A firm that rents teaching equipment to schools and university labs wants a small two-legged servo robot: bird-legged, without arms, with a head that can turn. Students write walking and vision exercises for it, so it must walk and turn on a level bench or floor, see, light what it looks at, show lit eyes and make sounds. It carries no load.

Units go from class to class. They are toppled, picked up by whatever sticks out and driven about in vans. The firm's own technician does the repairs, with hand tools, between two bookings. Batteries are charged outside the robot on the 7.4 V chargers that the firm already owns. Rooms are dry.

| Need | Target or limit |
|---|---|
| Volume | 100 a year |
| Cost to build | 900 euros at most |
| Height, legs straight, head level | 500 mm at most (shelf) |
| Width, facing forwards | 270 mm at most (shelf bay) |
| Mass | 2.5 kg at most |
| Battery | 7.4 V; changed within 5 minutes with one hand tool |
| Walking on one charge, in total | 0.6 h at a mean 30 W |
| Head movement | 140° to each side, 35° up and down |
| Ground contact | reported by each foot, whichever edge lands first |
| Stopping | one switch cuts every motor |
| Falls | topples from standing onto a hard floor with no structural part broken |
| Repair | any motor exchanged without soldering or breaking glue |
| Temperature | 10 to 35 °C in use, 45 °C in transport |

**Design reasoning**

I start from the mass limit, because it sets every joint. At 2.5 kg the robot weighs 25 N, and in a step one leg carries nearly all of it. The other hard cases are a stalled motor, which students will produce daily, and a fall.

**How many joints, and how strong**

To walk and turn, each leg needs hip yaw, hip roll, hip pitch, knee and ankle pitch. An ankle roll would keep the soles flat while the hips roll. It costs two more servos, about 115 g, at the end of the leg where weight hurts most, so I leave it out. The price is that both soles lie flat only with the hips unrolled. The head gets neck pitch, head pitch, yaw and roll. That makes fourteen axes.

The knee sits 78 × sin 28° = 37 mm behind the ankle, so one loaded leg asks 25 × 0.037 = 0.9 N m of it. The foot stands 46 mm outside the roll axis, so hip roll sees 25 × 0.046 = 1.15 N m. Small 9 g hobby servos give about 0.2 N m and are out. I take a serial bus servo that stalls at 1.9 N m on 7.4 V, weighs about 57 g and has a disc on both sides. I count on a third of stall, 0.63 N m, as lasting torque. One type on all fourteen axes means one spare on the technician's shelf and a better price.

**A leg built round its servos**

Hip pitch and knee servos lie tail to tail in the thigh. Side by side they would add 29 mm to each thigh, and 228 mm over the thighs would become 286, too wide for the shelf bay. Each tail is 35.1 mm long, so a 78 mm link leaves a web of 7.4 mm between them, and that is about as short as the thigh can be, which helps under the 500 mm shelf. The shin is also 78 mm and its lower half is the ankle servo. Every pitch joint is a fork screwed to both discs, so the servo's own bearings carry the link from two sides.

The plates are 4.5 mm thick on the discs: 3 mm under the screw head, so that an M3 × 6 screw fills the 3 mm disc, and 1.5 mm of recess. At stall each of the four screws, 7 mm from the axis, pushes with 1.9 / (4 × 0.007) = 68 N. On 3 × 3 mm of plastic that is 7.5 MPa, which PLA bears easily. In every fork a printed half rim round each disc centres the link.

Hip yaw is different, since its servo hangs above the leg and only its drive disc is used. If the leg hung on that disc alone, 1.15 N m would try to tilt it. I put the roll servo in a two-piece cradle with a pin below, running in an F696 flanged bearing. From disc face to bearing is 60 mm, so the bearing takes only 1.15 / 0.060 = 19 N. The pin is pressed into PLA, which relaxes, so I shut it in between the servo's case and the bottom of the bearing seat. Head roll uses the same pin and bearing.

From the yaw axis outward come 22 mm to clear the cradle, a 4.5 mm web, a 1.5 mm boss and 18 mm of half servo: 46 mm. With the yaw axes 35 mm from the middle, the feet stand 162 mm apart. The inner edge of each sole is then 59 mm from the middle, so the robot can't balance on one flat sole. It has to rock quickly from foot to foot. Hip yaw stops at 20° each way, because the thigh cover would meet the torso at 22°.

**Feeling the floor**

One switch under a rigid foot misses a landing on the far edge. I hang a base plate and a 3 mm rubber sole on four sleeves, free to rise 1.6 mm, and put two lever switches above it, at toe and heel, with their lever tips on opposite sides. The base lands on the foot before the levers bottom, so the switches don't carry the robot.

**Trunk, battery and wiring**

The yaw servos hang under a deck. The battery slides into a tray beneath it and the main board stands on top. A 3 Ah pack holds 7.4 × 3 = 22 Wh; five sixths of that at 30 W gives 0.62 h. A 2 Ah pack would give 0.41 h. The pack comes out through a hatch in the back, behind a lid with two M3 screws. They sit at unequal distances from the hatch, so that the lid fits one way up only.

These servos can be chained. But each draws 2.5 A at stall, so the first plug of a five-servo leg could see 12.5 A, and it bears 3 A. Each servo therefore gets its own lead, socket and self-resetting 3 A fuse on the board. That fuse never opens on a stalled servo, which turns 2.5 × 7.4 = 18.5 W into heat and can burn a hand or soften the PLA round it. So each servo's own limits release its motor: at 50 °C, below the 55 °C at which PLA begins to soften, and after 2 s above 1.3 N m, which leaves room for the 1.15 N m of a step. They are set in every servo, spares included, before it is fitted. The controller on the main board, through which the students' programs drive the servos, refuses to change them. The values are to be tested, and may shorten the spells of walking. All fourteen at lasting torque take about 12 A, so a 15 A blade fuse guards the pack. A 16 A rocker on the back cuts all the servos. The leads of each leg and of the head run in spiral wraps tied at both ends, with a loop of slack between.

**A head that turns on a thin neck**

With neck and head stretched out level, which is beyond the neck's greatest lean of 65°, a head of 0.5 kg centred 118 mm from the neck's axis and a neck of 0.17 kg (all estimates) ask 0.5 × 9.81 × 0.118 + 0.17 × 9.81 × 0.066 = 0.69 N m of neck pitch. That is over the lasting torque, so the neck may lean far back only for moments. The head's floor has an opening of 100 × 88 mm for the fork and loom, with the computer on one side and a small distribution board on the other. That layout makes the head 201 mm wide. The loom slides through an eye on the yoke, which leads it round as the head turns.

**Making a hundred**

Besides a few flat discs there are 41 different plastic pieces. Even at 3,000 euros for a simple mould, tooling would add 1,230 euros to each of the first hundred robots, more than the whole budget. So I print them in PLA filament. PETG stands more heat, but it is less stiff, and 45 °C in a van is still below PLA's softening at 55 to 60 °C. Printing asks for a flat face to start from, so thigh, shin and neck are flat plates joined by spacers. The cradle top is printed on its side so that the layers run round its corners. Bearing seats and pin holes are reamed. The M3 screws that join printed parts go into brass inserts. Soles are laser-cut from rubber, diffusers and lens from acrylic, and the boards are FR4.

**Putting it together**

The frame comes first, with its bearings. Each cradle is built round its servos, slid in from the side 7.7 mm high and lowered into its bearing. Then come deck, board, neck servo and lower shell. Legs, neck and head are built aside and hung on their discs. The upper shell slides on from behind, because the neck leans into a well in it. Front plate, back plate, battery, fuse and lid close the torso. For a repair, the two plates free the upper shell and open the board.

**Check**

- Cost: not costed; parts, printing and assembly must be priced against the 900 euros before release. Printing, one servo type and no ankle roll serve it.
- Height: met, about 440 mm of 500. Width: met, about 235 mm of 270, from spotlight to thigh cover.
- Mass: doubtful; to be weighed. The program's 2.1 kg takes the prints at 0.8 g/cm³, about two thirds of solid PLA, and leaves out the leads. Printed solid, the parts exceed 2.5 kg, so thick ones such as the lower frame and the feet get a sparse infill.
- Battery: 7.4 V, met. It needs one 2 mm hex key; the 5 minutes are to be tested. The firm has yet to say whether its chargers take the pack's XT30 plug.
- Walking time: not shown. The 0.62 h is only 3% over the need, on an assumed five sixths of a new pack, and comes only in spells. At 2.5 kg, one loaded leg asks 1.15 N m of hip roll and 0.9 N m of the knee, both over the lasting 0.63. Motor heat is to be tested, and the time measured with a worn pack. If the motors run too hot, hip roll and knee need a stronger servo; if the time falls short, the robot needs a larger pack and tray, since this pack fills its tray.
- Head movement: the joints allow 160° to each side and at least 43° up and down. The loom's slack at the ends is to be tested. Where neck and head angles add up, only the controller keeps the head off the torso.
- Seeing, light, eyes and sound: the head has a camera, a 0.3 W spotlight facing the same way, two lit eyes and a 0.25 W speaker. Brightness and loudness are to be tested.
- Ground contact on every edge: to be tested.
- Stopping: met, one rocker. There are no brakes, so the robot sags when it is cut.
- Falls: to be tested, as are lifting by spotlight, head or thigh cover, and shaking in a van. Each thigh cover unscrews on its own.
- Repair: met. The disc screws have a nylon patch on the thread, because thread lock would have to be broken loose and renewed at each exchange. Their hold in the 3 mm disc, also after several exchanges, is to be tested. Every servo is screwed and plugged in. Some cable ties must be cut and renewed, and a hip yaw servo lies deep, under deck and board.
- Temperature: 45 °C is below PLA's softening, but PLA creeps under screw heads, so their grip after a hot journey is to be tested. So is PLA beside a hot servo.

Two more weak spots are mine. The joints are open to dust, and their travel is limited by software alone, so angle limits must be set in every servo too. The rocking gait also depends on feedback from the inertial sensor. The program has only fixed steps so far; the feedback must be written, and walking and turning tried with it, before release.

No robot should go to a class before the servo limits are set, and both they and the patched screws are tested.

design.py (build123d, millimetres) builds the pieces and their assembly, and ends with product, the parts list, where each made piece names the folder of its shop programs. Its other words: bodies: what moves as one, the first standing still; joins: how the copies of a body hold; joints: a tree, each at 0 in the pose drawn; flexible: thin and springy; stops: copies that meet at the end of a range; cables: drawn only; order: each copy with the way it comes from, and how far; show: about six seconds of the product at work; yearly: how many are made in a year; spec: the ratings, loads, sizes and flows of such a product; drives: what moves each axis; balances: it walks, flies, swims or balances. Part 1 of 4:

FILE: design.py
"""Biped: a printed, bird-legged walker with fourteen bus servos. It faces -y; its left side is +x."""
import functools
import math
from collections import defaultdict, namedtuple

from build123d import *


# ---------------------------------------------------------------- pose, degrees
THIGH_LEAN, SHIN_LEAN, NECK_LEAN = 39, 28, 11  # from upright
HEAD_LIFT, HEAD_TURN, HEAD_TILT = 2, -5, 5

# ---------------------------------------------------------------- skeleton
LINK = 78  # thigh and shin, axis to axis
NECK = 66  # neck pitch to head pitch
FORK = 42.5  # head pitch to head roll
LEG_X, ANKLE_Y, ANKLE_Z = 81, -4, 38
HIP_X, HIP_AHEAD = 35, 9.5  # yaw axis from the middle; pitch axis ahead of it
BELLY = 127  # underside of the torso; heights in the trunk count from here
NECK_Y, NECK_Z = -22.6, 131.7


def sin(degrees):
    return math.sin(math.radians(degrees))


def cos(degrees):
    return math.cos(math.radians(degrees))


def tan(degrees):
    return math.tan(math.radians(degrees))


KNEE_Y, KNEE_Z = ANKLE_Y + LINK * sin(SHIN_LEAN), ANKLE_Z + LINK * cos(SHIN_LEAN)
PITCH_Y, HIP_Z = KNEE_Y - LINK * sin(THIGH_LEAN), KNEE_Z + LINK * cos(THIGH_LEAN) - BELLY
HIP_Y = PITCH_Y + HIP_AHEAD

# ---------------------------------------------------------------- bus servo (STS3215 pattern); from its axis and middle plane
SERVO_NOSE, SERVO_TAIL, SERVO_SIDE, SERVO_FACE, SERVO_SEAM = 10.1, 35.1, 12.35, 14.5, 5
PAD_FROM, PAD_TO, PAD_SIDE, PAD_TOP = 12, 26, 7, 17.5  # raised gear and socket covers
NEAR, FAR, CASE_HOLE_Y = 8.3, {1: 29, -1: 32.75}, 10.25  # the STS3215's holes; the far row differs between its drive face (1) and its rear (-1)
REAR_ROWS = (NEAR, FAR[-1])
SOCKETS, SOCKET, PLUG_SUNK, PLUG_GRIP = (16, 22), (4.9, 9.9, 5), 3, 0.01  # two 3-pole sockets of 2.5 pitch in the rear cover
SHAFT_D, DISC_D, DISC_T, DISC_FACE, DISC_CIRCLE = 6, 20, 3, 18, 14  # 4 x M3 on 14
RIM_D, RIM_BORE, RIM_H, LUG_H = 23.4, 20.2, 1.5, 3  # the rim that centres a link on a disc, and the lugs that take a servo's tail

# ---------------------------------------------------------------- printed walls, fits and fastenings
WALL, COVER_WALL, PLATE, PLAY, LEAD_IN = 2.4, 2, 4.5, 0.2, 0.4
PLATE_OUT = DISC_FACE + PLATE
HUB_R, HUB_HOLE = 12, 5
SEAM_W, SEAM_DEPTH = 0.8, 0.4  # the fine grooves in toe, thigh cover and head
INSERT_D, INSERT_L, INSERT_HOLE, BOSS_D = 4, 5, 6.5, 9
PILOT_D, PILOT_DEPTH = 1.7, 6.2
Screw = namedtuple("Screw", "clear recess")
M3, M3_LOOSE, TAPPER = Screw(3.4, 6.2), Screw(3.8, 6.6), Screw(2.5, 4.6)
GRIP, THIN_GRIP, TAPPER_GRIP = 3, 2, 2  # plastic under the head: M3 x 8 and disc screws, M3 x 6, 2.2 x 6.5
BEARING_BORE, BEARING_D, BEARING_W, FLANGE_D, FLANGE_T = 6, 15, 5, 17, 1.2  # F696
BALL_CIRCLE, BALL_D = 10.5, 2.4
BEARING_SEAT, BEARING_SEAT_L, BEARING_IN = 14.95, 4.4, BEARING_W - FLANGE_T  # reamed; the link shuts the flange in
BEARING_GAP = 1  # from the flange to the link
PIN_D, PIN_L, PIN_IN, PIN_WALL = 5.99, 14, 5.8, 6  # 6 h8: it slides in the bearing's bore, and is pressed this far into this wall
PIN_HOLE = 5.93  # reamed through; the pin is shut in between the servo's case and the floor of the bearing's seat
TIE_W, TIE_T, TIE_HEAD = 2.5, 1, (5, 4.7, 3.6)  # cable tie 2.5 x 100
TIE_BAR, TIE_WAY, SADDLE_L = (4.5, 3), (3.5, 2), 9  # the bar that it goes round, as wide as the bundle, and the way behind it
SADDLE_H = TIE_BAR[1] + TIE_WAY[1]

# ---------------------------------------------------------------- foot, from the ankle
TOE, HEEL, FOOT_R, SOLE_T, BASE_T, SOLE_INSET = -62, 46, 4, 3, 2, 0.8
FOOT_UNDER = SOLE_T + BASE_T - ANKLE_Z
FOOT_SIDE = [(TOE, FOOT_UNDER), (TOE, -27), (TOE + 4, -24.5), (-8, 14), (7, 14), (HEEL, -23), (HEEL, FOOT_UNDER)]
FOOT_POCKET, FOOT_FLOOR, TOE_SEAM_X = (-51, 34), FOOT_UNDER + 3, 11
CHEEK_IN, CHEEK_STEP = 19.5, -17  # above this step the cheeks are thinned, like the shin's lobes, which swing between them to +-90
# Base and sole hang on four sleeves and rise against the foot when it lands
SOLE_DROP, SLEEVE, SLEEVE_SUNK, SLEEVE_HOLE, BASE_BOSS = 1.6, (4, 3.1, 4), 1.2, 4.5, (9.6, 1)
BASE_HOLES = [(x, y) for x in (-15.5, 15.5) for y in (TOE + 7, HEEL - 8)]
# The base lands on the foot when the levers have tripped and before they bottom. Their tips lie on opposite sides, so that a load on an edge trips one.
SWITCHES, SWITCH, SWITCH_GRIP = ((-22, -1), (21, 1)), (19.8, 6.4, 10.2), 0.08  # place and the side of the lever's tip
LEVER_X, LEVER_W, LEVER_T, PLUNGER_X, PLUNGER_H = (-8.6, 7.4), 3.6, 0.3, -2.5, 0.35
HINGE_OUT, LEVER_OUT = 0.4, 1.2  # the pressed lever stands this far off the case, at its hinge and at its tip
PIP_X, PIP_D, PIP_H = 6.5, 3, 0.6  # on the base, under each lever's tip
SWITCH_Z = FOOT_UNDER + PIP_H + LEVER_OUT
SWITCH_PINS, SWITCH_PIN_L = (-8, 0.8, 8), 3.5  # common, make, break
SWITCH_HOLE, SWITCH_PITCH, SWITCH_HOLE_Z, SWITCH_BAR = 2.35, 9.5, 7.3, (4, 1.6)
FOOT_SOCKET_Y, FOOT_SOCKET_BACK = 30.8, 4  # the foot unplugs in its heel

# ---------------------------------------------------------------- leg plates, along the link from its upper axis
SHIN_HUB_R, LOBE_R, LOBE_X, LOBE_Y, SHIN_THICK, SHIN_SPACER_X = 13, 7.5, 47, 8, (16.5, 34), 25
LEAD_WAY_W, LEAD_WAY_TO = 9, 42  # groove for the ankle's leads, from its axis
SPACER, SPACER_PITCH = (9, 18), 9
THIGH_OUT = SERVO_FACE + PLATE
THIGH_PLATE = [(18, 21.5), (44, 21.5), (LINK - 20, 14.5)]
THIGH_RAIL_L, THIGH_RAIL_Y = 18, SERVO_SIDE + PLAY + BOSS_D / 2
HIP_PLATE_IN, HIP_PLATE = PLATE_OUT + 1, [(-22, 6), (-2, 24), (26, 24), (53, 19)]  # it stands clear of the hip bracket's arm
HIP_PLATE_OUT = HIP_PLATE_IN + PLATE
HIP_PLATE_HOLES, HIP_FOOT_D = [(22, 17), (49, 15)], 7.8
COVER_PEGS, PEG_D, PEG_L, POST_D = [(13, -19), (13, 19), (-17, 0)], 3.6, 3, 7.5

# ---------------------------------------------------------------- thigh cover, from the hip pitch axis as it stands
COVER_IN, COVER_RIM, COVER_OUT, COVER_BEVEL, COVER_R = -6, 26, 33, 4, 8
COVER_SIDE = [(-12, 38.5), (-39, 10), (-35, -31), (40, -83), (57, -81), (71, -63), (72, -40), (15, 38.5)]
COVER_SKIRT = [(-38, -47), (92, -6), (92, -100), (-38, -100)]  # below this line only the rim stands
COVER_HOLE_AT, COVER_SCREW_PITCH, COVER_VENT_D = (11, -2.5), 15, 4  # a vent between the two screws, whose holes are widened for their heads
COVER_HOLES = [(COVER_HOLE_AT[0], COVER_HOLE_AT[1] + s * COVER_SCREW_PITCH / 2) for s in (-1, 1)]
COVER_SEAM_X, COVER_SEAM_AT, COVER_DIMPLE_AT = (4, 27), 0.3, (-15, 24)  # the seam lies this share of the way down the upper front slope

# ---------------------------------------------------------------- hip, from where yaw and roll cross
WEB_IN, PITCH_X, BRIDGE_Z = 22, LEG_X - HIP_X, (17, 27)  # the bridge passes over the hip pitch servo's nose
PITCH_FACE = PITCH_X - DISC_FACE
HIP_YAW, HIP_ROLL = 20, 25  # degrees each way; the thigh cover would meet the torso at a yaw of 22
CRADLE_T, CRADLE_HALF, CHEEK_FROM = 5, 14.5, 22
CRADLE_TOP = SERVO_TAIL + CRADLE_T
CRADLE_BACK, CRADLE_WALL_Y = -SERVO_SIDE - PLAY, 12.5
CRADLE_UNDER = -SERVO_NOSE - PIN_WALL
CRADLE_LIFT, CRADLE_BEVEL = 7.7, 3  # it goes in this high, its pin over the bearing and its bevel under the neck mount's seat

# ---------------------------------------------------------------- torso
TORSO_HALF, TORSO_H, TORSO_END, PANEL_T, PANEL_BEVEL, PANEL_RIM = 60, 154, 52, 6, 4, 6
TORSO_FRONT = [(36, 0), (TORSO_HALF, 40), (TORSO_HALF, 133), (40, TORSO_H)]
PANEL_HOLES = [(50, 43), (50, 85), (50, 127), (34, 144)]
PANEL_RECESS, PANEL_GRIP, PANEL_LIP_Z, SHELL_BOSS_L = 7, 2.4, (50, 66), 9
SEAM, WINDOW_Y, WINDOW_SILL, SILL_X = 96, (-40, 24), 14, 43.3
WINDOW_BAY, WINDOW_BAY_Z = (-42.5, 38), 64  # below this height the window is wider, for the hip's yaw
NOTCH_HALF, NOTCH_H, TAB_H, TAB_SLOT, TAB_SCREW_Z = 12, 20.5, 17, 6.6, 12
WELL_HALF, WELL_FROM, WELL_SLOPE, WELL_UNDER_NECK = 27.5, -0.5, 25, 15  # the neck leans back into this well, whose floor roofs the board
LOOM_HOLE, LOOM_HOLE_D, LOOM_SLOT = (34.5, -4), 9, 6.5  # the slot lets the shell come off the loom
HATCH_HALF, HATCH_Z, HATCH_LAP = 44.5, (60, 113.5), 3  # opens on the battery, its plug and the fuse
HATCH_SCREW_Z = (55, 127)  # unequally far from the hatch, so that the lid fits one way up only
BATTERY_PAD = (50, 12, 6)  # foam, squeezed to 4.5
ROCKER_AT, ROCKER_RIM, ROCKER_CUT, ROCKER_DEPTH, ROCKER_TABS = (-22, 42), (31, 25, 2.2), (28.5, 22), 17, (0, 10)
VENT_XS, VENT_Z, VENT_W = range(8, 39, 6), (32, 52), 2.5

# ---------------------------------------------------------------- trunk frame
YAW_SERVO_Z = HIP_Z + CRADLE_TOP + DISC_FACE
DECK_Z, DECK_T, DECK_HALF, DECK_Y = YAW_SERVO_Z + SERVO_FACE, 4, 53, (-47.5, 51)
FRAME_NOSE, SPINE_HALF, BULKHEAD_Y, BEAM_HALF = -46, 3, 30, 10
SPINE_WINDOWS = [(-24, 32), (10, 32)]
CURB_Y, CURB_H = (0.6, 2.6), 6.25  # closes the gap between the deck and the well's floor, ahead of the board
HIP_BEARING_Z = HIP_Z + CRADLE_UNDER - BEARING_GAP - BEARING_W
POCKET_Y, POCKET_Z = (DECK_Y[0], 2), NECK_Z - SERVO_TAIL - WALL
MOUNT_HALF, MOUNT_RIB_Y, MOUNT_SCREW_Z = SERVO_SIDE + PLAY + WALL, -43.3, (99, 108)  # the neck servo's mount lifts out through the deck
FRAME_HOLES = [(-22, HIP_Y), (22, HIP_Y), (0, -28), (0, 24)]
DECK_HOLES = [(x, y) for x in (BOSS_D / 2 - THIGH_OUT, THIGH_OUT - BOSS_D / 2) for y in (POCKET_Y[0] + BOSS_D / 2, POCKET_Y[1] - BOSS_D / 2)]
BATTERY, BATTERY_Y, BATTERY_SWELL = (86, 44, 19), 9.5, 0.8
TRAY_Z = DECK_Z - BATTERY[2] - BATTERY_SWELL - WALL
TRAY_X, TRAY_RAMP = (BATTERY[0] + BATTERY_SWELL) / 2, (2.5, 1.4)
TRAY_HOLES = [(s * (TRAY_X + BOSS_D / 2), y) for s in (-1, 1) for y in (12, 29)]
BOARD, BOARD_Y, BOARD_T, BOARD_LIFT, BOARD_PITCH, BOARD_R, BOARD_HOLE = (105, 52), 29, 1.6, 2.5, (77, 44), 3, 3.2
BOARD_Z = DECK_Z + DECK_T + BOARD_LIFT
BOARD_HOLES = [(sx * BOARD_PITCH[0] / 2, sy * BOARD_PITCH[1] / 2) for sx in (-1, 1) for sy in (-1, 1)]
SIDE_NAME = {1: "left", -1: "right"}
SOCKET_XS, SOCKET_YS = (35.3, 46.2), (-14.4, -6.1, 2.2, 10.5)  # a socket for each servo, in two columns on each side
SERVO_SOCKETS = {joint: (s * x, y) for s, neck in ((1, ("head pitch", "head yaw", "head roll")), (-1, ("neck pitch",)))
                 for x, column in zip(SOCKET_XS, ([f"{SIDE_NAME[s]} hip yaw", *neck], [f"{SIDE_NAME[s]} {name}" for name in ("hip roll", "hip pitch", "knee", "ankle")]))
                 for joint, y in zip(column, SOCKET_YS)}
BOARD_SOCKETS = {"J1": (-35, 10), "J7": (47, -21), "J8": (-47, -21), "J9": (19, 21)}
Plug = namedtuple("Plug", "pitch wider across rim height")  # the socket's outline from its row of pins, its height, and the height of the mated pair
SPOX, PH = Plug(2.5, 4.9, (-1.8, 3.1), 7.1, 9), Plug(2, 3.9, (-2.8, 1.7), 5.7, 8)  # Molex 5264 in 5267; JST PHR in B-PH-K
SOCKET_WALL, SOCKET_FLOOR = 0.8, 0.76
XT30, XT30_NOSE, XT30_PITCH, XT30_AT, INLET_H = (10, 10.2, 5.2), 5.5, 5, (14, 37, 72), 10.1  # each half of an XT30 pair; the battery's points at the hatch
TAB_PLUG, TAB_FLAG = (3.6, 9, 12.5), 11  # flag receptacle for a 6.3 x 0.8 tab
HOLDER, HOLDER_AT = (20, 10, 12), (-20, BULKHEAD_Y + WALL, 82)  # its ear is screwed to the spine
FUSE, FUSE_BLADE, FUSE_PITCH = (10.9, 3.8, 8.8), (2.8, 0.8, 7.5), 8.1  # ISO 8820-3 mini blade fuse
LEG_TIE_AT, LOOM_TIE_AT = (39, -38), (43.5, -7.5)

# ---------------------------------------------------------------- neck, up from its pitch axis; +y is forward on the left plate
NECK_PLATE = [(0, -HUB_R), (28, -13.5), (52.5, -13.5), (52.5, 21.5), (34, 21.5), (28, 17), (0, HUB_R)]
NECK_THICK_FROM, NECK_SPACER_AT = 19, (42.5, SERVO_SIDE + SPACER[0] / 2)
CLIP_FOOT, CLIP_TOP, CLIP_BACK, CLIP_T, CLIP_WING, CLIP_TIP, CLIP_SCREW_AT = (40, 45), 54, 5, 2.5, 4.5, 10, (48.5, 10.25)
CLIP_WINDOW, CLIP_SLOTS = ((42.5, 48), (13.5, 18.5)), (15, 19)
CLIP_WAY, CLIP_WAY_DEPTH = (CLIP_FOOT[0], 44.5), 2  # the head pitch lead passes under the left clip
CHEEK_SLOT, CHEEK_SLOT_Z = (2, 3.5), 13.75
ROD_D, ROD_L, ROD_X = 2, 28, 50.5
ROUND_PLATE_D, ROUND_PLATE_SUNK = 70, 3.5

# ---------------------------------------------------------------- head, from where yaw and roll cross
HEAD_UNDER, HEAD_RIM, LID_T, LID_LAND, LID_BEVEL = -21, 43, 3.5, 1, 2.7
HEAD_HALF, FACE_Y, HEAD_BACK, HEAD_R = 100.5, -58, 79, 2
SIDE_SLOPE, BACK_SLOPE, FACET = 15, 3, (26, 15)
HEAD_SEAM_Y, HEAD_SEAM_Z = (10, 32), -18
FLOOR_T, FLOOR_OPENING = 3, (100, 88)  # at full roll its edge stays 7.5 or more from the fork, which leaves room for the loom
FLOOR_VENTS, FLOOR_VENT_PITCH, FLOOR_VENT_L = 6, 7, 22
FLOOR_TOP, HEAD_TIE_AT = HEAD_UNDER + FLOOR_T, (84, 4)
HEAD_SERVO_Z = HEAD_UNDER + ROUND_PLATE_SUNK + DISC_FACE
YOKE_HALF, YOKE_UNDER, YOKE_TOP = 15, -HUB_R, HEAD_SERVO_Z + SERVO_FACE + PLATE
YOKE_FRONT, YOKE_BACK = -SERVO_TAIL - PLAY - PIN_WALL, SERVO_NOSE + PLAY + PIN_WALL
GUIDE_X, GUIDE_BORE, GUIDE_Z, GUIDE_SLOT, GUIDE_ARM = 41, 9, (-11, -5), 4.5, 4  # the loom slides in this eye, which leads it round with the yoke
GUIDE_Y = YOKE_BACK - PIN_WALL - GUIDE_BORE / 2
ROLL_SERVO_Y = YOKE_BACK + DISC_FACE
HEAD_BEARING_Y = YOKE_FRONT - BEARING_GAP - BEARING_W
POST_HOLES = [(x, -49.5) for x in (-12, 12)]
MOUNT_HOLES = [(x, ROLL_SERVO_Y + SERVO_FACE) for x in (-20, 20)]
FLOOR_HOLES = [(x, y) for x in (-92, 92) for y in (-51.5, 55)]
LID_HOLES = [(s * x, y) for s in (-1, 1) for x, y in ((77, -51.5), (52, 69.5))]
EYE_X, EYE_Z, EYE_D, EYE_T, EYE_SPIGOT, EYE_BORE, EYE_HIGH = 46.5, 13.5, 48, 2.4, 42, 32, 7
BEZEL_D, DIFFUSER_D, DIFFUSER_T, DIFFUSER_Z = (45, 42.5), 35, 2, 4.6
EYE_LUG_ANGLES, EYE_LUG_W, EYE_DRAW = range(45, 360, 90), 6, 0.3  # the spigot ends short, so that the board clamps the shell
EYE_BOARD_D, EYE_SCREW_R, EYE_SCREW_ANGLES, EYE_BOARD_HOLE = 46, 18.5, (90, 210, 330), 2.4
CAMERA_Z, CAMERA_OPENING, CAMERA_STAND, CAMERA_T, CAMERA_HOLE, CAMERA_PILOT = 28.5, 9, 5.5, 1, 2.2, 1.6
CAMERA_BOARD, CAMERA_HOLES = ((-12.5, 12.5), (-14.5, 9.5)), [(x, y) for x in (-10.5, 10.5) for y in (0, -12.5)]
COMPUTER, COMPUTER_AT, COMPUTER_PITCH, COMPUTER_LIFT = (30, 65, 1.4), (-68, 8), (23, 58), 5
HEADER_X, HEADER_PITCH, HEADER_H, HEADER_KEY, HEADER_PLUG_H = 11.5, 2.54, 2.5, 7, 14  # pin 7 is cut and its hole in the plug is blind
HEAD_BOARD, HEAD_BOARD_AT, HEAD_BOARD_PITCH = (40, 22), (68, -30), 32  # where the loom and the head's leads plug in
HEAD_SOCKETS = {"loom": (0, 7.5), "computer": (-5.5, 0.5), "speaker": (5.5, 0.5), "right eye": (-8, -6.5), "left eye": (0, -6.5), "spot": (8, -6.5)}
SPOT_D, SPOT_L, SPOT_OFF, SPOT_Z, SPOT_BACK, SPOT_RIDGE = 31, 32, 16.5, 22, -15, (7, 9)
SPOT_BORE, SPOT_FLOOR, SPOT_RING_D, SPOT_RING_L, SPOT_SPIGOT, SPOT_WINDOW, LENS_T = 24, 17, 28.5, 5, (27, 4), 22, 2
SPOT_LUG_Y, SPOT_LUG_ZS, SPOT_LUG_T, SPOT_EAR = -23.5, (4.5, 22), 7, (15.5, 20)
SPOT_WIRE_Z, STAR_D, STAR_T, SPOT_LIP = 11, 20, 1.6, 2.5
REFLECTOR_L = SPOT_L + SPOT_RING_L - SPOT_LIP - LENS_T - SPOT_FLOOR - STAR_T
SPEAKER_D, SPEAKER_Z, CAP_D, CAP_HIGH, CAP_SPIGOT = 20, -3, 26, 5.5, 23.4
SPEAKER_SEAT, GRILLE, GRILLE_HOLE = 3, ((3.5, 6), (7, 12)), 2.4  # radius and count of each ring of holes

X, Y, Z = Vector(1, 0, 0), Vector(0, 1, 0), Vector(0, 0, 1)
CUT, SIDES = Mode.SUBTRACT, (1, -1)


# ================================================================ features
def at(origin, way=Z, across=None):
    """A place whose z points along way, and whose x along across."""
    return Plane(origin, x_dir=across, z_dir=way).location


def both(half):
    """The whole outline, from its half at +x."""
    return half + [(-x, y) for x, y in reversed(half)]


def along(half):
    """The whole outline, from its half at +y."""
    return half + [(x, -y) for x, y in reversed(half)]


def span(half, middle=0):
    return middle - half, middle + half


def block(xs, ys, zs, mode=Mode.ADD):
    with Locations((sum(xs) / 2, sum(ys) / 2, sum(zs) / 2)):
        Box(abs(xs[1] - xs[0]), abs(ys[1] - ys[0]), abs(zs[1] - zs[0]), mode=mode)


def rounds(spots, d, height, mode=Mode.ADD):
    """A cylinder at each place, up its z or, with a negative height, down."""
    with Locations(*spots):
        Cylinder(d / 2, abs(height), align=(Align.CENTER, Align.CENTER, Align.MIN if height > 0 else Align.MAX), mode=mode)


def seats(spots, d, depth, lead=LEAD_IN):
    """A blind bore with a chamfered mouth, down from each place."""
    rounds(spots, d, -depth, CUT)
    with Locations(*spots):
        Cone(d / 2, d / 2 + lead, lead, align=(Align.CENTER, Align.CENTER, Align.MAX), mode=CUT)


def lower(spots, depth):
    return [spot * Pos(0, 0, -depth) for spot in spots]


def screw_holes(screws, kind, grip, sink=0):
    """Clearance under the heads of these screws, and a counterbore above."""
    rounds(screws, kind.clear, -grip, CUT)
    if sink:
        rounds(screws, kind.recess, sink, CUT)


def insert_holes(screws, grip):
    rounds(lower(screws, grip), INSERT_D, -INSERT_HOLE, CUT)


def pilot_holes(screws, grip, depth=PILOT_DEPTH, d=PILOT_D):
    rounds(lower(screws, grip), d, -depth, CUT)


def reamed_seats(spots, d, depth):
    """Drilled and reamed, with the drill's point."""
    seats(spots, d, depth)
    with Locations(*lower(spots, depth)):
        Cone(0, d / 2, d / 2 / tan(59), align=(Align.CENTER, Align.CENTER, Align.MAX), mode=CUT)


def pin_seat(spot):
    seats([spot], PIN_HOLE, PIN_WALL)


def tie_eyes(spots, saddle=False):
    """A way for a tie behind each place; the bundle lies on it, along its y. With saddle it stands on a face."""
    half = TIE_BAR[0] / 2
    with Locations(*spots):
        block(span(half + TIE_WAY[1]), span(TIE_WAY[0] / 2), (-SADDLE_H, 0), CUT)
        if saddle:
            block(span(half), span(SADDLE_L / 2), (-SADDLE_H, 0))
            block(span(half), span(TIE_WAY[0] / 2), (-SADDLE_H, -TIE_BAR[1]), CUT)
        else:
            block(span(half), span(TIE_WAY[0] / 2), (-TIE_BAR[1], 0))


def disc_screws(output, face=1):
    """The four screws in a servo's drive disc (face 1) or idler (-1)."""
    return [output * Rot(0, 0, a) * at((DISC_CIRCLE / 2, 0, face * (DISC_FACE + GRIP)), Z * face) for a in range(0, 360, 90)]


def case_screws(case, face, rows=None):
    """Screws into a servo's drive face (1) or rear (-1): the far row, unless others are named."""
    return [case * at((x, s * CASE_HOLE_Y, face * (SERVO_FACE + TAPPER_GRIP)), Z * face) for x in rows or (FAR[face],) for s in SIDES]


def plate_screws(case, face):
    """The far row of that face, in the frame of the plate that lies on it."""
    return case_screws(case, 1, (FAR[face],))


def disc_rim(output, face=1, arc=180):
    """Centres a link on a disc. A fork has only the half toward x, on which the disc stops."""
    with Locations(output * Pos(0, 0, face * (DISC_FACE - RIM_H / 2) - RIM_H / 2) * Rot(0, 0, -90)):
        Cylinder(RIM_D / 2, RIM_H, arc_size=arc, align=None)
        Cylinder(RIM_BORE / 2, RIM_H, align=None, mode=CUT)


def tail_pocket(case):
    """Cuts a servo's tail out of the lugs under a plate, with a lead-in."""
    length, width = 2 * SERVO_TAIL + PLAY, 2 * SERVO_SIDE + PLAY
    with BuildSketch(Plane(case * Pos(0, 0, SERVO_FACE - LUG_H))) as mouth:
        Rectangle(length + 2 * LEAD_IN, width + 2 * LEAD_IN)
    extrude(mouth.sketch, amount=LEAD_IN, taper=45, mode=CUT)
    with Locations(case):
        block(span(length / 2), span(width / 2), (0, SERVO_FACE), CUT)


def disc_seat(output, face=1, sink=PLATE - GRIP):
    """The holes of a link that lies on a servo's disc; the middle one reaches the disc's own screw."""
    screw_holes(disc_screws(output, face), M3, GRIP, sink)
    rounds([output * at((0, 0, face * DISC_FACE), Z * face)], HUB_HOLE, GRIP + sink, CUT)


def pad_notch(case, start=PAD_FROM - PLAY):
    """The room for a servo's raised covers, through both sides; it keys the servo."""
    with Locations(case):
        block((start, PAD_TO + PLAY), span(PAD_SIDE + PLAY), span(PLATE_OUT + 1), CUT)


def fork_lead_ins(output, way):
    """Bevels on the inner edges of a fork's two cheeks, where the discs slide in."""
    for face in SIDES:
        with Locations(output * Pos(0, 0, face * DISC_FACE) * way * Rot(0, 45, 0)):
            Box(0.9, 2 * HUB_R + 8, 0.9, mode=CUT)


# ================================================================ where servos and screws sit, in each link's own frame
UPPER, LOWER = Location(), Pos(LINK, 0, 0) * Rot(0, 0, 180)  # servos in a leg plate's frame
SKEW = Rot(0, 0, 45)
SHIN_SCREWS = [at((SHIN_SPACER_X + s * SPACER_PITCH / 2, 0, SERVO_FACE + GRIP)) for s in SIDES]
THIGH_SCREWS = [at((LINK / 2, s * THIGH_RAIL_Y, SERVO_FACE + GRIP)) for s in SIDES]
HIP_PLATE_SCREWS = [at((x, y, THIGH_OUT + TAPPER_GRIP)) for x, y in along(HIP_PLATE_HOLES)]
SPACER_TIE = at((SPACER[0] / 2, 0, 0), X, Z)
ANKLE_OUTPUT = at((0, 0, 0), X, Z)
BASE_SCREWS = [at((x, y, FOOT_UNDER + SLEEVE_SUNK - SLEEVE[2]), -Z) for x, y in BASE_HOLES]
SWITCH_PLACES = [Pos(0, y, SWITCH_Z) * Rot(0, 0, 90 - 90 * side) for y, side in SWITCHES]
FOOT_SOCKET = at((0, FOOT_SOCKET_Y, FOOT_FLOOR + PH.pitch + PH.wider / 2), -X, Z)


def cover_screws(s):
    return [at((s * (HIP_PLATE_OUT + TAPPER_GRIP), y, z), X * s) for y, z in COVER_HOLES]


ROLL_CASE = at((0, 0, 0), -Y, Z)
PITCH_AXIS = at((PITCH_X, -HIP_AHEAD, 0), -X, Z)
PITCH_OUTPUT = PITCH_AXIS * SKEW
YAW_CASE = at((0, 0, CRADLE_TOP + DISC_FACE), -Z, -Y)
CRADLE_PIN = at((0, 0, CRADLE_UNDER), -Z)
CRADLE_SCREWS = [at((CRADLE_BACK - BOSS_D / 2, s * (CRADLE_WALL_Y - BOSS_D / 2), SERVO_TAIL + GRIP)) for s in SIDES]

HIPS = {s: Pos(s * HIP_X, HIP_Y, HIP_Z) for s in SIDES}
HIP_SEATS = [Pos(s * HIP_X, HIP_Y, HIP_BEARING_Z + BEARING_IN) for s in SIDES]
NECK_CASE = at((0, NECK_Y, NECK_Z), X, -Z)
NECK_MOUNT_SCREWS = [at((0, MOUNT_RIB_Y - GRIP, z), -Y) for z in MOUNT_SCREW_Z]
FRAME_SCREWS = [at((x, y, 0), -Z) for x, y in FRAME_HOLES]
DECK_SCREWS = [at((x, y, DECK_Z + GRIP)) for x, y in DECK_HOLES]
TRAY_SCREWS = [at((x, y, DECK_Z + THIN_GRIP)) for x, y in TRAY_HOLES]
BOARD_SCREWS = [at((x, BOARD_Y + y, BOARD_Z + BOARD_T)) for x, y in BOARD_HOLES]
TAB_SCREW = [at((0, FRAME_NOSE - GRIP, TAB_SCREW_Z), -Y)]
HATCH_SCREWS = [at((0, TORSO_END + PANEL_T + THIN_GRIP, z), Y) for z in HATCH_SCREW_Z]
ROCKER = at((ROCKER_AT[0], TORSO_END + PANEL_T, ROCKER_AT[1]), Y, X)
TAB_PLACES = [ROCKER * Pos(x, 0, -ROCKER_DEPTH - 0.5) for x in ROCKER_TABS]
BATTERY_SOCKET = at(XT30_AT, -Z, Y)  # an XT30 has minus on its chamfered side, here at +x
BOARD_TOP = Pos(0, BOARD_Y, BOARD_Z + BOARD_T)
HOLDER_PLACE = at(HOLDER_AT, Y, X)
HOLDER_SCREW = [Pos(-HOLDER_AT[0], 0, TAPPER_GRIP)]
DECK_TIES = [Pos(x, y, DECK_Z + DECK_T + SADDLE_H) for x, y in (*both([LEG_TIE_AT]), LOOM_TIE_AT)]


def panel_screws(end, holes=PANEL_HOLES):
    return [at((x, end * (TORSO_END + PANEL_GRIP), z), Y * end) for x, z in both(holes)]


NECK_TOP_CASE = Pos(NECK, 0, 0) * Rot(0, 0, 180)
NECK_SCREWS = [at((NECK_SPACER_AT[0] + s * SPACER_PITCH / 2, NECK_SPACER_AT[1], SERVO_FACE + GRIP)) for s in SIDES]
PROUD_SCREW = [NECK_SCREWS[1] * Pos(0, 0, PLATE_OUT - SERVO_FACE - GRIP)]  # on the right plate this head stands out
CLIP_SCREW = [at((*CLIP_SCREW_AT, PLATE_OUT + TAPPER_GRIP))]
ROD_Y = NECK_PLATE[3][1] + CLIP_WING / 2

FORK_OUTPUT = at((0, 0, 0), -X, Z)
HEAD_YAW_CASE = at((0, 0, HEAD_SERVO_Z), -Z, -Y)
HEAD_YAW_OUTPUT = Pos(0, 0, FORK) * HEAD_YAW_CASE * SKEW
HEAD_ROLL_CASE = at((0, ROLL_SERVO_Y, 0), -Y, Z)
YOKE_PIN, POST_SEAT = at((0, YOKE_FRONT, 0), -Y), at((0, HEAD_BEARING_Y + BEARING_IN, 0), Y)
HEAD_TIE = Pos(*HEAD_TIE_AT, FLOOR_TOP + SADDLE_H)
POST_SCREWS, MOUNT_SCREWS, FLOOR_SCREWS = ([at((x, y, FLOOR_TOP - THIN_GRIP), -Z) for x, y in holes] for holes in (POST_HOLES, MOUNT_HOLES, FLOOR_HOLES))
LID_SCREWS = [at((x, y, HEAD_RIM + THIN_GRIP)) for x, y in LID_HOLES]
EYES = [at((s * EYE_X, FACE_Y, EYE_Z), -Y, X) for s in SIDES]
EYE_SCREWS = [at((EYE_SCREW_R * cos(a), EYE_SCREW_R * sin(a), -WALL - BOARD_T), -Z) for a in EYE_SCREW_ANGLES]
CAMERA = at((0, FACE_Y + WALL + CAMERA_STAND, CAMERA_Z), -Y, X)
CAMERA_SCREWS = [CAMERA * at((x, y, -CAMERA_T), -Z) for x, y in CAMERA_HOLES]
COMPUTER_PLACE = Pos(*COMPUTER_AT, FLOOR_TOP + COMPUTER_LIFT)
COMPUTER_HOLES = [(sx * COMPUTER_PITCH[0] / 2, sy * COMPUTER_PITCH[1] / 2) for sx in SIDES for sy in SIDES]
COMPUTER_SCREWS = [COMPUTER_PLACE * Pos(x, y, COMPUTER[2]) for x, y in COMPUTER_HOLES]
HEADER_PINS = {pin: (HEADER_X + (0.5 - pin % 2) * HEADER_PITCH, (10.5 - (pin + 1) // 2) * HEADER_PITCH, COMPUTER[2] + HEADER_H) for pin in range(1, 41) if pin != HEADER_KEY}
HEAD_BOARD_PLACE = Pos(*HEAD_BOARD_AT, FLOOR_TOP + COMPUTER_LIFT)
HEAD_BOARD_HOLES = [(s * HEAD_BOARD_PITCH / 2, 0) for s in SIDES]
HEAD_BOARD_SCREWS = [HEAD_BOARD_PLACE * Pos(x, y, BOARD_T) for x, y in HEAD_BOARD_HOLES]


def head_half(z):
    return HEAD_HALF - (z - HEAD_UNDER) * tan(SIDE_SLOPE)


def head_back(z):
    return HEAD_BACK - (z - HEAD_UNDER) * tan(BACK_SLOPE)


SIDE_NORMAL = Vector(cos(SIDE_SLOPE), 0, sin(SIDE_SLOPE))
SPOT = at(Vector(head_half(SPOT_Z), SPOT_BACK, SPOT_Z) + SIDE_NORMAL * SPOT_OFF, -Y, SIDE_NORMAL)
SPOT_SCREWS = [at((GRIP - SPOT_OFF, SPOT_LUG_Y, z), X) for z in SPOT_LUG_ZS]
SPOT_EAR_SCREW = [at((-SPOT_OFF - TAPPER_GRIP, *SPOT_EAR), -X)]
SPOT_WIRE = at((-SPOT_OFF, 0, SPOT_WIRE_Z), X)
FACET_NORMAL = Vector(FACET[1], FACET[0], FACET[1] * tan(SIDE_SLOPE) + FACET[0] * tan(BACK_SLOPE)).normalized()
SPEAKER = at((head_half(SPEAKER_Z) - FACET[0] / 2, head_back(SPEAKER_Z) - FACET[1] / 2, SPEAKER_Z), FACET_NORMAL)


# ================================================================ foot
def sole_outline(z):
    with BuildSketch(Plane.XY.offset(z)) as outline:
        with Locations((0, (TOE + HEEL) / 2)):
            RectangleRounded(2 * (PLATE_OUT - SOLE_INSET), HEEL - TOE - 2 * SOLE_INSET, FOOT_R)
    return outline.sketch


def make_foot():
    with BuildPart() as foot:
        with BuildSketch(Plane.YZ) as side:
            Polygon(*FOOT_SIDE, align=None)
            fillet(side.vertices().group_by(Axis.Y)[-1], 6)
        extrude(amount=PLATE_OUT, both=True)
        cheeks = foot.faces().filter_by(Axis.X)
        chamfer([e for e in cheeks.edges() if e.center().Z > FOOT_UNDER + 6], 1.2)
        with BuildSketch(Plane.XY.offset(FOOT_UNDER)):
            with Locations((0, (TOE + HEEL) / 2)):
                RectangleRounded(2 * PLATE_OUT, HEEL - TOE, FOOT_R)
        extrude(amount=2 * ANKLE_Z, mode=Mode.INTERSECT)
        block(span(DISC_FACE), FOOT_POCKET, (FOOT_FLOOR, ANKLE_Z), CUT)
        block(span(CHEEK_IN), (FOOT_POCKET[0], HEEL), (CHEEK_STEP, ANKLE_Z), CUT)
        rise = CHEEK_IN - DISC_FACE
        for face in SIDES:  # a pad for each disc; its slope leads the disc in
            with Locations(at((face * DISC_FACE, 0, 0), X * face)):
                Cone(HUB_R, HUB_R + rise, rise, align=(Align.CENTER, Align.CENTER, Align.MIN))
            disc_seat(ANKLE_OUTPUT, face)
            disc_rim(ANKLE_OUTPUT * Rot(0, 0, 180), face)
        for s in SIDES:  # seams over the toe
            with BuildSketch(Plane.YZ.offset(s * TOE_SEAM_X)):
                toe = FOOT_SIDE[:3]
                Polygon(*[(y + SEAM_DEPTH, z - SEAM_DEPTH / 2) for y, z in toe], (TOE, toe[-1][1] + 2), (TOE - 1, FOOT_UNDER - 1), align=None)
            extrude(amount=SEAM_W / 2, both=True, mode=CUT)
        length, width, height = SWITCH
        with Locations(*SWITCH_PLACES):  # each switch is pressed in from below, up to two bars between its pins
            block(span(length / 2 + WALL), span(width / 2 + WALL), (0, height + SWITCH_BAR[1]))
        for y, _ in SWITCHES:
            with BuildSketch(Plane.YZ), Locations((y, SWITCH_Z)):
                grip, mouth = (width - SWITCH_GRIP) / 2, width / 2 + LEAD_IN
                Polygon(*both([(mouth, -height), (mouth, 0), (grip, 2 * LEAD_IN), (grip, 2 * height)]), align=None)
            extrude(amount=length / 2 + PLAY, both=True, mode=CUT)
        with Locations(*SWITCH_PLACES):
            for pins in (SWITCH_PINS[:2], SWITCH_PINS[1:]):
                block(span(SWITCH_BAR[0] / 2, sum(pins) / 2), span(width / 2), (height, height + SWITCH_BAR[1]))
        rounds(lower(BASE_SCREWS, SLEEVE[2]), BASE_BOSS[0] + 3 * PLAY, SLEEVE_SUNK, CUT)
        insert_holes(BASE_SCREWS, SLEEVE[2])
    return foot.part


def make_foot_base():
    with BuildPart() as base:
        extrude(sole_outline(FOOT_UNDER - BASE_T), amount=BASE_T)
        chamfer(base.faces().sort_by(Axis.Z)[-1].edges(), 0.7)
        rounds([(x, y, FOOT_UNDER) for x, y in BASE_HOLES], *BASE_BOSS)
        rounds([(side * PIP_X, y, FOOT_UNDER) for y, side in SWITCHES], PIP_D, PIP_H)
        rounds(BASE_SCREWS, SLEEVE_HOLE, -SLEEVE[2], CUT)
        rounds(BASE_SCREWS, M3_LOOSE.recess - PLAY, -SOLE_DROP, CUT)
    return base.part


def make_sole():
    with BuildPart() as sole:
        extrude(sole_outline(0), amount=SOLE_T)
        rounds([(x, y, 0) for x, y in BASE_HOLES], M3_LOOSE.recess, SOLE_T, CUT)
    return sole.part


# ================================================================ shin and thigh
def shin_plate(face):
    """For the ankle servo's drive face (1) or rear (-1)."""
    lugs = (SERVO_FACE - LUG_H, SERVO_FACE)
    with BuildPart() as plate:
        with BuildSketch(Plane.XY.offset(lugs[0])):
            Polygon(*along([(0, SHIN_HUB_R), (LOBE_X, SHIN_HUB_R), (LOBE_X + LOBE_R, LOBE_Y)]), align=None)
            with Locations((LOBE_X, LOBE_Y), (LOBE_X, -LOBE_Y)):
                Circle(LOBE_R)
        extrude(amount=LUG_H + PLATE)
        chamfer(plate.faces().sort_by(Axis.Z)[-1].edges(), 0.6)
        with BuildSketch(Plane.XY.offset(SERVO_FACE)):
            Circle(SHIN_HUB_R)
            Rectangle(SHIN_THICK[1], 2 * SHIN_HUB_R, align=(Align.MIN, Align.CENTER))
        extrude(amount=PLATE_OUT - SERVO_FACE)
        chamfer(plate.faces().sort_by(Axis.Z)[-1].edges(), 0.6)
        block((-SHIN_HUB_R, SHIN_THICK[0]), span(SHIN_HUB_R), (SERVO_FACE, DISC_FACE), CUT)
        for xs, half in (((0, LOBE_X - LOBE_R), LINK), ((0, LINK), LEAD_WAY_W / 2), ((LOBE_X + LUG_H, LINK), LINK)):  # leaves a lug round each corner of the servo's tail
            block(xs, span(half), lugs, CUT)
        tail_pocket(LOWER)
        pad_notch(LOWER)
        with Locations(LOWER):  # the ankle's lead passes under the plate, out of the foot's way
            block((PAD_TO, LINK - LOBE_X), span(LEAD_WAY_W / 2), (SERVO_FACE, PLATE_OUT), CUT)
            block((LINK - LOBE_X, LEAD_WAY_TO), span(LEAD_WAY_W / 2), (SERVO_FACE, PAD_TOP), CUT)
        fork_lead_ins(UPPER, Pos(-SHIN_HUB_R, 0, 0))
        disc_seat(SKEW)
        disc_rim(UPPER)
        screw_holes(plate_screws(LOWER, face), TAPPER, TAPPER_GRIP, 6)
        screw_holes(SHIN_SCREWS, M3, GRIP, 6)
    return plate.part


def make_shin_plate():
    return shin_plate(1)


def make_outer_shin_plate():
    return shin_plate(-1)


def make_spacer():
    with BuildPart() as spacer:
        Box(*SPACER, 2 * SERVO_FACE)
        chamfer(spacer.edges().filter_by(Axis.Z), 1.5)
        insert_holes([at((0, s * SPACER_PITCH / 2, face * SERVO_FACE), Z * face) for s in SIDES for face in SIDES], 0)
        tie_eyes([SPACER_TIE])
    return spacer.part


def make_thigh_spacer():
    # an H that takes the tails of the hip and knee servos
    with BuildPart() as spacer:
        with BuildSketch():
            with Locations((LINK / 2, 0)):
                Rectangle(LINK - 2 * (SERVO_TAIL + PLAY), 2 * THIGH_RAIL_Y)
                with GridLocations(0, 2 * THIGH_RAIL_Y, 1, 2):
                    RectangleRounded(THIGH_RAIL_L, BOSS_D, 2)
        extrude(amount=SERVO_FACE, both=True)
        insert_holes(THIGH_SCREWS + [Rot(180, 0, 0) * screw for screw in THIGH_SCREWS], GRIP)
    return spacer.part


def thigh_plate(face):
    """For the servos' drive faces (1) or rears (-1)."""
    with BuildPart() as plate:
        with BuildSketch(Plane.XY.offset(SERVO_FACE)) as outline:
            Polygon(*along(THIGH_PLATE), align=None)
            fillet(outline.vertices(), 3)
        extrude(amount=PLATE)
        for servo in (UPPER, LOWER):
            pad_notch(servo)
            screw_holes(plate_screws(servo, face), TAPPER, TAPPER_GRIP, PLATE - TAPPER_GRIP)
        screw_holes(THIGH_SCREWS, M3, GRIP, PLATE - GRIP)
    return plate.part


def make_thigh_plate():
    return thigh_plate(1)


def make_outer_thigh_plate():
    with BuildPart() as plate:
        add(thigh_plate(-1))
        pilot_holes(HIP_PLATE_SCREWS, TAPPER_GRIP, PLATE)
    return plate.part


def make_hip_plate():
    """Stands on the outer thigh plate on four feet, and carries the cover."""
    with BuildPart() as plate:
        with BuildSketch(Plane.XY.offset(HIP_PLATE_IN)) as outline:
            Polygon(*along(HIP_PLATE), align=None)
            fillet(outline.vertices(), 4)
        extrude(amount=PLATE)
        rounds(lower(HIP_PLATE_SCREWS, TAPPER_GRIP), HIP_FOOT_D, HIP_PLATE_IN - THIGH_OUT)
        screw_holes(HIP_PLATE_SCREWS, TAPPER, TAPPER_GRIP, 2 * PLATE)
        rounds([(x, y, HIP_PLATE_IN) for x, y in COVER_PEGS], PEG_D + 0.6, PLATE, CUT)
        holes = [(y * sin(THIGH_LEAN) - z * cos(THIGH_LEAN), y * cos(THIGH_LEAN) + z * sin(THIGH_LEAN)) for y, z in COVER_HOLES]
        rounds([(x, y, HIP_PLATE_IN) for x, y in along(holes)], PILOT_D, PLATE, CUT)  # one pair for each leg
    return plate.part


@functools.cache
def cover_body(inset):
    with BuildPart() as body:
        with BuildSketch(Plane.YZ.offset(COVER_IN)) as side:
            Polygon(*COVER_SIDE, align=None)
            fillet(side.vertices(), COVER_R)
            if inset:
                offset(amount=-inset)
        extrude(amount=COVER_OUT - COVER_IN - inset)
        chamfer(body.faces().sort_by(Axis.X)[-1].edges(), COVER_BEVEL - 0.6 * inset)
    return body.part


@functools.cache
def make_left_thigh_cover():
    plate = Rot(THIGH_LEAN, 0, 0) * at((0, 0, 0), X, -Z)
    pegs, screws = [plate * Pos(x, y, HIP_PLATE_OUT) for x, y in COVER_PEGS], cover_screws(1)
    with BuildPart() as cover:
        add(cover_body(0))
        add(cover_body(COVER_WALL), mode=CUT)
        with BuildSketch(Plane.YZ.offset(COVER_IN)):
            Polygon(*COVER_SKIRT, align=None)
        extrude(amount=COVER_RIM - COVER_IN, mode=CUT)
        rounds(pegs + lower(screws, TAPPER_GRIP), POST_D, COVER_OUT - HIP_PLATE_OUT - 1)
        with Locations(*pegs):
            Cone(PEG_D / 2 - 0.3, PEG_D / 2, PEG_L, align=(Align.CENTER, Align.CENTER, Align.MAX))
        screw_holes(screws, TAPPER, TAPPER_GRIP, COVER_OUT - HIP_PLATE_OUT)
        rounds([at((COVER_OUT, *COVER_HOLE_AT), X)], COVER_VENT_D, -COVER_WALL, CUT)
        rounds([at((COVER_OUT, *COVER_DIMPLE_AT), X)], 2, -SEAM_DEPTH, CUT)
        top, front = (Vector(0, y, z) for y, z in COVER_SIDE[:2])
        with Locations(at(top + (front - top) * COVER_SEAM_AT, front - top, X)):
            block(COVER_SEAM_X, span(SEAM_DEPTH), span(SEAM_W / 2), CUT)
    return cover.part


def make_right_thigh_cover():
    with BuildPart() as cover:
        add(mirror(make_left_thigh_cover(), about=Plane.YZ, mode=Mode.PRIVATE))
    return cover.part

# ================================================================ hip
@functools.cache
def make_hip_bracket():
    """A fork on the roll servo's discs. Its web and the arm beyond the bridge are a second fork, on the hip pitch servo's discs."""
    web_out, riser_out, arm_in, arm_out = WEB_IN + PLATE, PITCH_X - SERVO_FACE - 0.5, PITCH_X + DISC_FACE, PITCH_X + PLATE_OUT
    under, top = BRIDGE_Z
    with BuildPart() as bracket:
        with BuildSketch(Plane.XZ):
            Polygon(*along([(-HUB_R, 5), (-5, HUB_R), (web_out, HUB_R)]), align=None)
        extrude(amount=PLATE_OUT, both=True)
        chamfer(bracket.faces().sort_by(Axis.X)[-1].edges().filter_by(Axis.Z), 1)
        block((-HUB_R, WEB_IN), span(DISC_FACE), span(HUB_R), CUT)
        fillet(bracket.edges().filter_by(Axis.Z).filter_by_position(Axis.X, WEB_IN - 0.1, WEB_IN + 0.1), 0.6)
        with BuildSketch(Plane.XZ.offset(HIP_AHEAD)):  # riser, bridge and arm; the riser leans out of the cradle's way
            Polygon((WEB_IN, 0), (WEB_IN, HUB_R), (WEB_IN + (top - HUB_R) * tan(HIP_ROLL + 2), top), (arm_out - 2, top), (arm_out, top - 2), (arm_out, 0), (arm_in, 0),
                    (arm_in, under - 2), (arm_in - 2, under), (riser_out, under), (riser_out, HUB_R - 1), (PITCH_FACE, HUB_R - 1), (PITCH_FACE, 0), align=None)
        extrude(amount=HUB_R, both=True)
        rounds([at((arm_in, -HIP_AHEAD, 0), X)], 2 * HUB_R, PLATE)
        with Locations(at((web_out, -HIP_AHEAD, 0), X)):
            Cone(HUB_R - 0.2, DISC_D / 2, PITCH_FACE - web_out, align=(Align.CENTER, Align.CENTER, Align.MIN))
        fork_lead_ins(ROLL_CASE, Rot(0, 0, 90) * Pos(HUB_R, 0, 0))
        with Locations(Pos(arm_in, -HIP_AHEAD, -HUB_R) * Rot(0, 45, 0)):  # lead-in
            Box(0.9, 2 * HUB_R, 0.9, mode=CUT)
        disc_seat(PITCH_OUTPUT, 1, PITCH_FACE - WEB_IN - GRIP)
        disc_seat(PITCH_OUTPUT, -1)
        for face in SIDES:
            disc_seat(ROLL_CASE * SKEW, face)
            disc_rim(ROLL_CASE * Rot(0, 0, -90), face)
            disc_rim(PITCH_AXIS, face)
    return bracket.part


def make_right_hip_bracket():
    body = make_hip_bracket()
    with BuildPart() as bracket:
        add(mirror(body, about=Plane.YZ, mode=Mode.PRIVATE))
    return bracket.part


def make_cradle_top():
    back = CRADLE_BACK - BOSS_D
    with BuildPart() as cradle:
        with BuildSketch(Plane.XY.offset(SERVO_TAIL)):
            Polygon(*along([(back, CRADLE_WALL_Y), (-CRADLE_HALF, THIGH_OUT), (CRADLE_HALF, THIGH_OUT)]), align=None)
        extrude(amount=CRADLE_T)
        chamfer(cradle.faces().sort_by(Axis.Z)[-1].edges().sort_by(Axis.X)[0], CRADLE_BEVEL)
        for s in SIDES:
            block(span(CRADLE_HALF), (s * (SERVO_FACE + PLAY / 2), s * THIGH_OUT), (CHEEK_FROM, SERVO_TAIL))
            screw_holes(case_screws(ROLL_CASE, -s), TAPPER, TAPPER_GRIP, PLATE - TAPPER_GRIP)
        pad_notch(ROLL_CASE)
        disc_seat(YAW_CASE * SKEW, 1, CRADLE_T - GRIP)
        disc_rim(YAW_CASE, 1, 360)
        screw_holes(CRADLE_SCREWS, M3, GRIP, CRADLE_T - GRIP)
    return cradle.part


def make_cradle_bottom():
    wall, thick, lip = CRADLE_BACK - PLATE, CRADLE_BACK - BOSS_D, -CRADLE_BACK + WALL
    with BuildPart() as cradle:
        with BuildSketch(Plane.XZ):
            Polygon((CRADLE_BACK, SERVO_TAIL), (thick, SERVO_TAIL), (thick, SERVO_TAIL - 8), (wall, SERVO_TAIL - 13), (wall, CRADLE_UNDER + 2), (wall + 2, CRADLE_UNDER),
                    (lip - 3, CRADLE_UNDER), (lip, CRADLE_UNDER + 3), (lip, -6), (-CRADLE_BACK + LEAD_IN, -6), (-CRADLE_BACK, -7), (-CRADLE_BACK, -SERVO_NOSE - PLAY),
                    (CRADLE_BACK, -SERVO_NOSE - PLAY), align=None)
        extrude(amount=CRADLE_WALL_Y, both=True)
        pin_seat(CRADLE_PIN)
        insert_holes(CRADLE_SCREWS, GRIP)
    return cradle.part


# ================================================================ trunk frame
def torso_outline(y, inset=0):
    with BuildSketch(Plane.XZ.offset(-y)) as outline:
        Polygon(*both(TORSO_FRONT), align=None)
        if inset:
            offset(amount=-inset, kind=Kind.INTERSECTION)
    return outline.sketch


def mount_outline(play=0):
    with BuildSketch(Plane.XY.offset(POCKET_Z)) as outline:
        with Locations((0, NECK_Y)):
            Rectangle(2 * (THIGH_OUT + play), 2 * (MOUNT_HALF + play))
            Rectangle(BOSS_D + 2 * play, NECK_Y - MOUNT_RIB_Y, align=(Align.CENTER, Align.MAX))
    return outline.sketch


def make_neck_mount():
    """A cup round the neck servo's tail. Two screws from the front draw its rib into the frame."""
    with BuildPart() as mount:
        extrude(mount_outline(), amount=DECK_Z - POCKET_Z)
        chamfer(mount.faces().sort_by(Axis.Z)[0].edges(), 0.6)
        with Locations(NECK_CASE):
            block((0, SERVO_TAIL), span(SERVO_SIDE + PLAY), span(SERVO_FACE + PLAY / 2), CUT)
        pad_notch(NECK_CASE)
        for face in SIDES:
            screw_holes(case_screws(NECK_CASE, face), TAPPER, TAPPER_GRIP, PLATE - TAPPER_GRIP)
        insert_holes(NECK_MOUNT_SCREWS, GRIP)
    return mount.part


def make_lower_frame():
    seat_top = HIP_BEARING_Z + BEARING_IN
    with BuildPart() as frame:
        extrude(torso_outline(BULKHEAD_Y, WALL + 0.5), amount=WALL, dir=Y)  # bulkhead
        block(span(TORSO_HALF), span(TORSO_END), (TRAY_Z - 0.4, TORSO_H), CUT)
        block(span(30), (BULKHEAD_Y, BULKHEAD_Y + WALL), (WALL, 8))
        with BuildSketch(Plane.YZ):  # spine, with two windows for the leads
            Polygon((FRAME_NOSE, WALL), (BULKHEAD_Y, WALL), (BULKHEAD_Y, TRAY_Z - 0.4), (POCKET_Y[1], TRAY_Z - 0.4), (POCKET_Y[1], POCKET_Z), (FRAME_NOSE, POCKET_Z), align=None)
            with Locations(*SPINE_WINDOWS):
                Polygon(*both([(11, 0), (11, 26), (1, 38)]), align=None, mode=CUT)
        extrude(amount=SPINE_HALF, both=True)
        with BuildSketch(Plane.XZ.offset(-HIP_Y)):  # beam for the yaw bearings
            Polygon(*both([(33.5, WALL), (40.5, WINDOW_SILL), (HIP_X + BEAM_HALF, WINDOW_SILL + 4.5), (HIP_X + BEAM_HALF, seat_top), (HIP_X - BEAM_HALF, seat_top), (14, WINDOW_SILL)]), align=None)
        extrude(amount=BEAM_HALF, both=True)
        with BuildSketch(Plane.XZ.offset(-POCKET_Y[0])):  # seat for the neck mount, between two walls that carry the deck
            Polygon(*both([(SPINE_HALF, POCKET_Z - WALL - THIGH_OUT + SPINE_HALF), (THIGH_OUT, POCKET_Z - WALL), (THIGH_OUT, DECK_Z)]), align=None)
        extrude(amount=POCKET_Y[0] - POCKET_Y[1])
        block(span(SPINE_HALF), (POCKET_Y[0], FRAME_NOSE), (NOTCH_H + 6, POCKET_Z))
        block(span(NOTCH_HALF + 2), (FRAME_NOSE, FRAME_NOSE + BOSS_D), (WALL, NOTCH_H + 6))  # nose for the tab
        rounds(lower(FRAME_SCREWS[2:], WALL), BOSS_D + 1, -9)
        extrude(mount_outline(PLAY), amount=DECK_Z - POCKET_Z, mode=CUT)
        screw_holes(NECK_MOUNT_SCREWS, M3, GRIP, GRIP)
        reamed_seats(HIP_SEATS, BEARING_SEAT, BEARING_SEAT_L)
        for s in SIDES:
            rounds([HIPS[s] * screw * Pos(0, 0, BULKHEAD_Y - HIP_Y - DISC_FACE - GRIP) for screw in disc_screws(ROLL_CASE * SKEW, -1)], 6.5, WALL, CUT)  # for the driver
        with BuildSketch(Plane.XZ.offset(-BULKHEAD_Y)):  # for the main switch's plugs
            with Locations((ROCKER_AT[0] + ROCKER_TABS[1] / 2, ROCKER_AT[1])):
                Polygon(*both([(8, -6), (8, 20), (1, 28)]), align=None)
        extrude(amount=-WALL, mode=CUT)
        x, y, z = XT30_AT  # the battery socket lies in a trough, against a shoulder; its leads come back through the slot above it
        shoulder, floor = y - XT30[0], z - XT30[2] / 2
        with BuildSketch(Plane.YZ.offset(x)):
            Polygon((shoulder - WALL, z + 3), (shoulder - WALL, floor - 2), (BULKHEAD_Y, floor - 8), (BULKHEAD_Y + WALL, floor - 8), (y - 1, floor - 2), (y - 1, z + 3), align=None)
        extrude(amount=XT30[1] / 2 + WALL, both=True)
        block(span((XT30[1] + PLAY) / 2, x), (shoulder, y), (floor, TRAY_Z), CUT)
        block(span(XT30[1] / 2 - 1.2, x), (shoulder - WALL, y), (floor + 1, TRAY_Z), CUT)
        insert_holes(FRAME_SCREWS, WALL)
        insert_holes(DECK_SCREWS + TAB_SCREW, GRIP)
        pilot_holes([HOLDER_PLACE * screw for screw in HOLDER_SCREW], TAPPER_GRIP)
    return frame.part


def make_upper_frame():
    """The deck: the yaw servos and the battery tray hang under it, the main board stands on it."""
    with BuildPart() as deck:
        with BuildSketch(Plane.XY.offset(DECK_Z)) as outline:
            Polygon(*both([(DECK_HALF - 3, DECK_Y[0] + 3), (DECK_HALF - 3, -4), (DECK_HALF, 4), (DECK_HALF, 36), (45, DECK_Y[1])]), align=None)
            fillet(outline.vertices(), 3)
            with Locations((0, DECK_Y[0] + 4)):
                RectangleRounded(2 * THIGH_OUT, 8, 2)
        extrude(amount=DECK_T)
        rounds([(x, BOARD_Y + y, DECK_Z) for x, y in BOARD_HOLES], BOSS_D, DECK_T + BOARD_LIFT)
        block(span(WELL_HALF + COVER_WALL), CURB_Y, (DECK_Z, DECK_Z + DECK_T + CURB_H))
        extrude(mount_outline(PLAY), amount=BOARD_Z - POCKET_Z, mode=CUT)
        block((-HIP_X, 0), span(2.5, NECK_Y), (DECK_Z + DECK_T - 1, BOARD_Z), CUT)  # groove for the neck servo's lead
        for s in SIDES:
            servo = HIPS[s] * YAW_CASE
            pad_notch(servo)
            rounds([(s * HIP_X, HIP_Y, DECK_Z)], SHAFT_D + 2 * PLAY, DECK_T, CUT)
            screw_holes(case_screws(servo, -1, REAR_ROWS), TAPPER, TAPPER_GRIP, DECK_T - TAPPER_GRIP)
        screw_holes(DECK_SCREWS, M3, GRIP, DECK_T - GRIP)
        screw_holes(TRAY_SCREWS, M3, THIN_GRIP, DECK_T - THIN_GRIP)
        insert_holes(BOARD_SCREWS, BOARD_T)
        tie_eyes(DECK_TIES, saddle=True)
    return deck.part
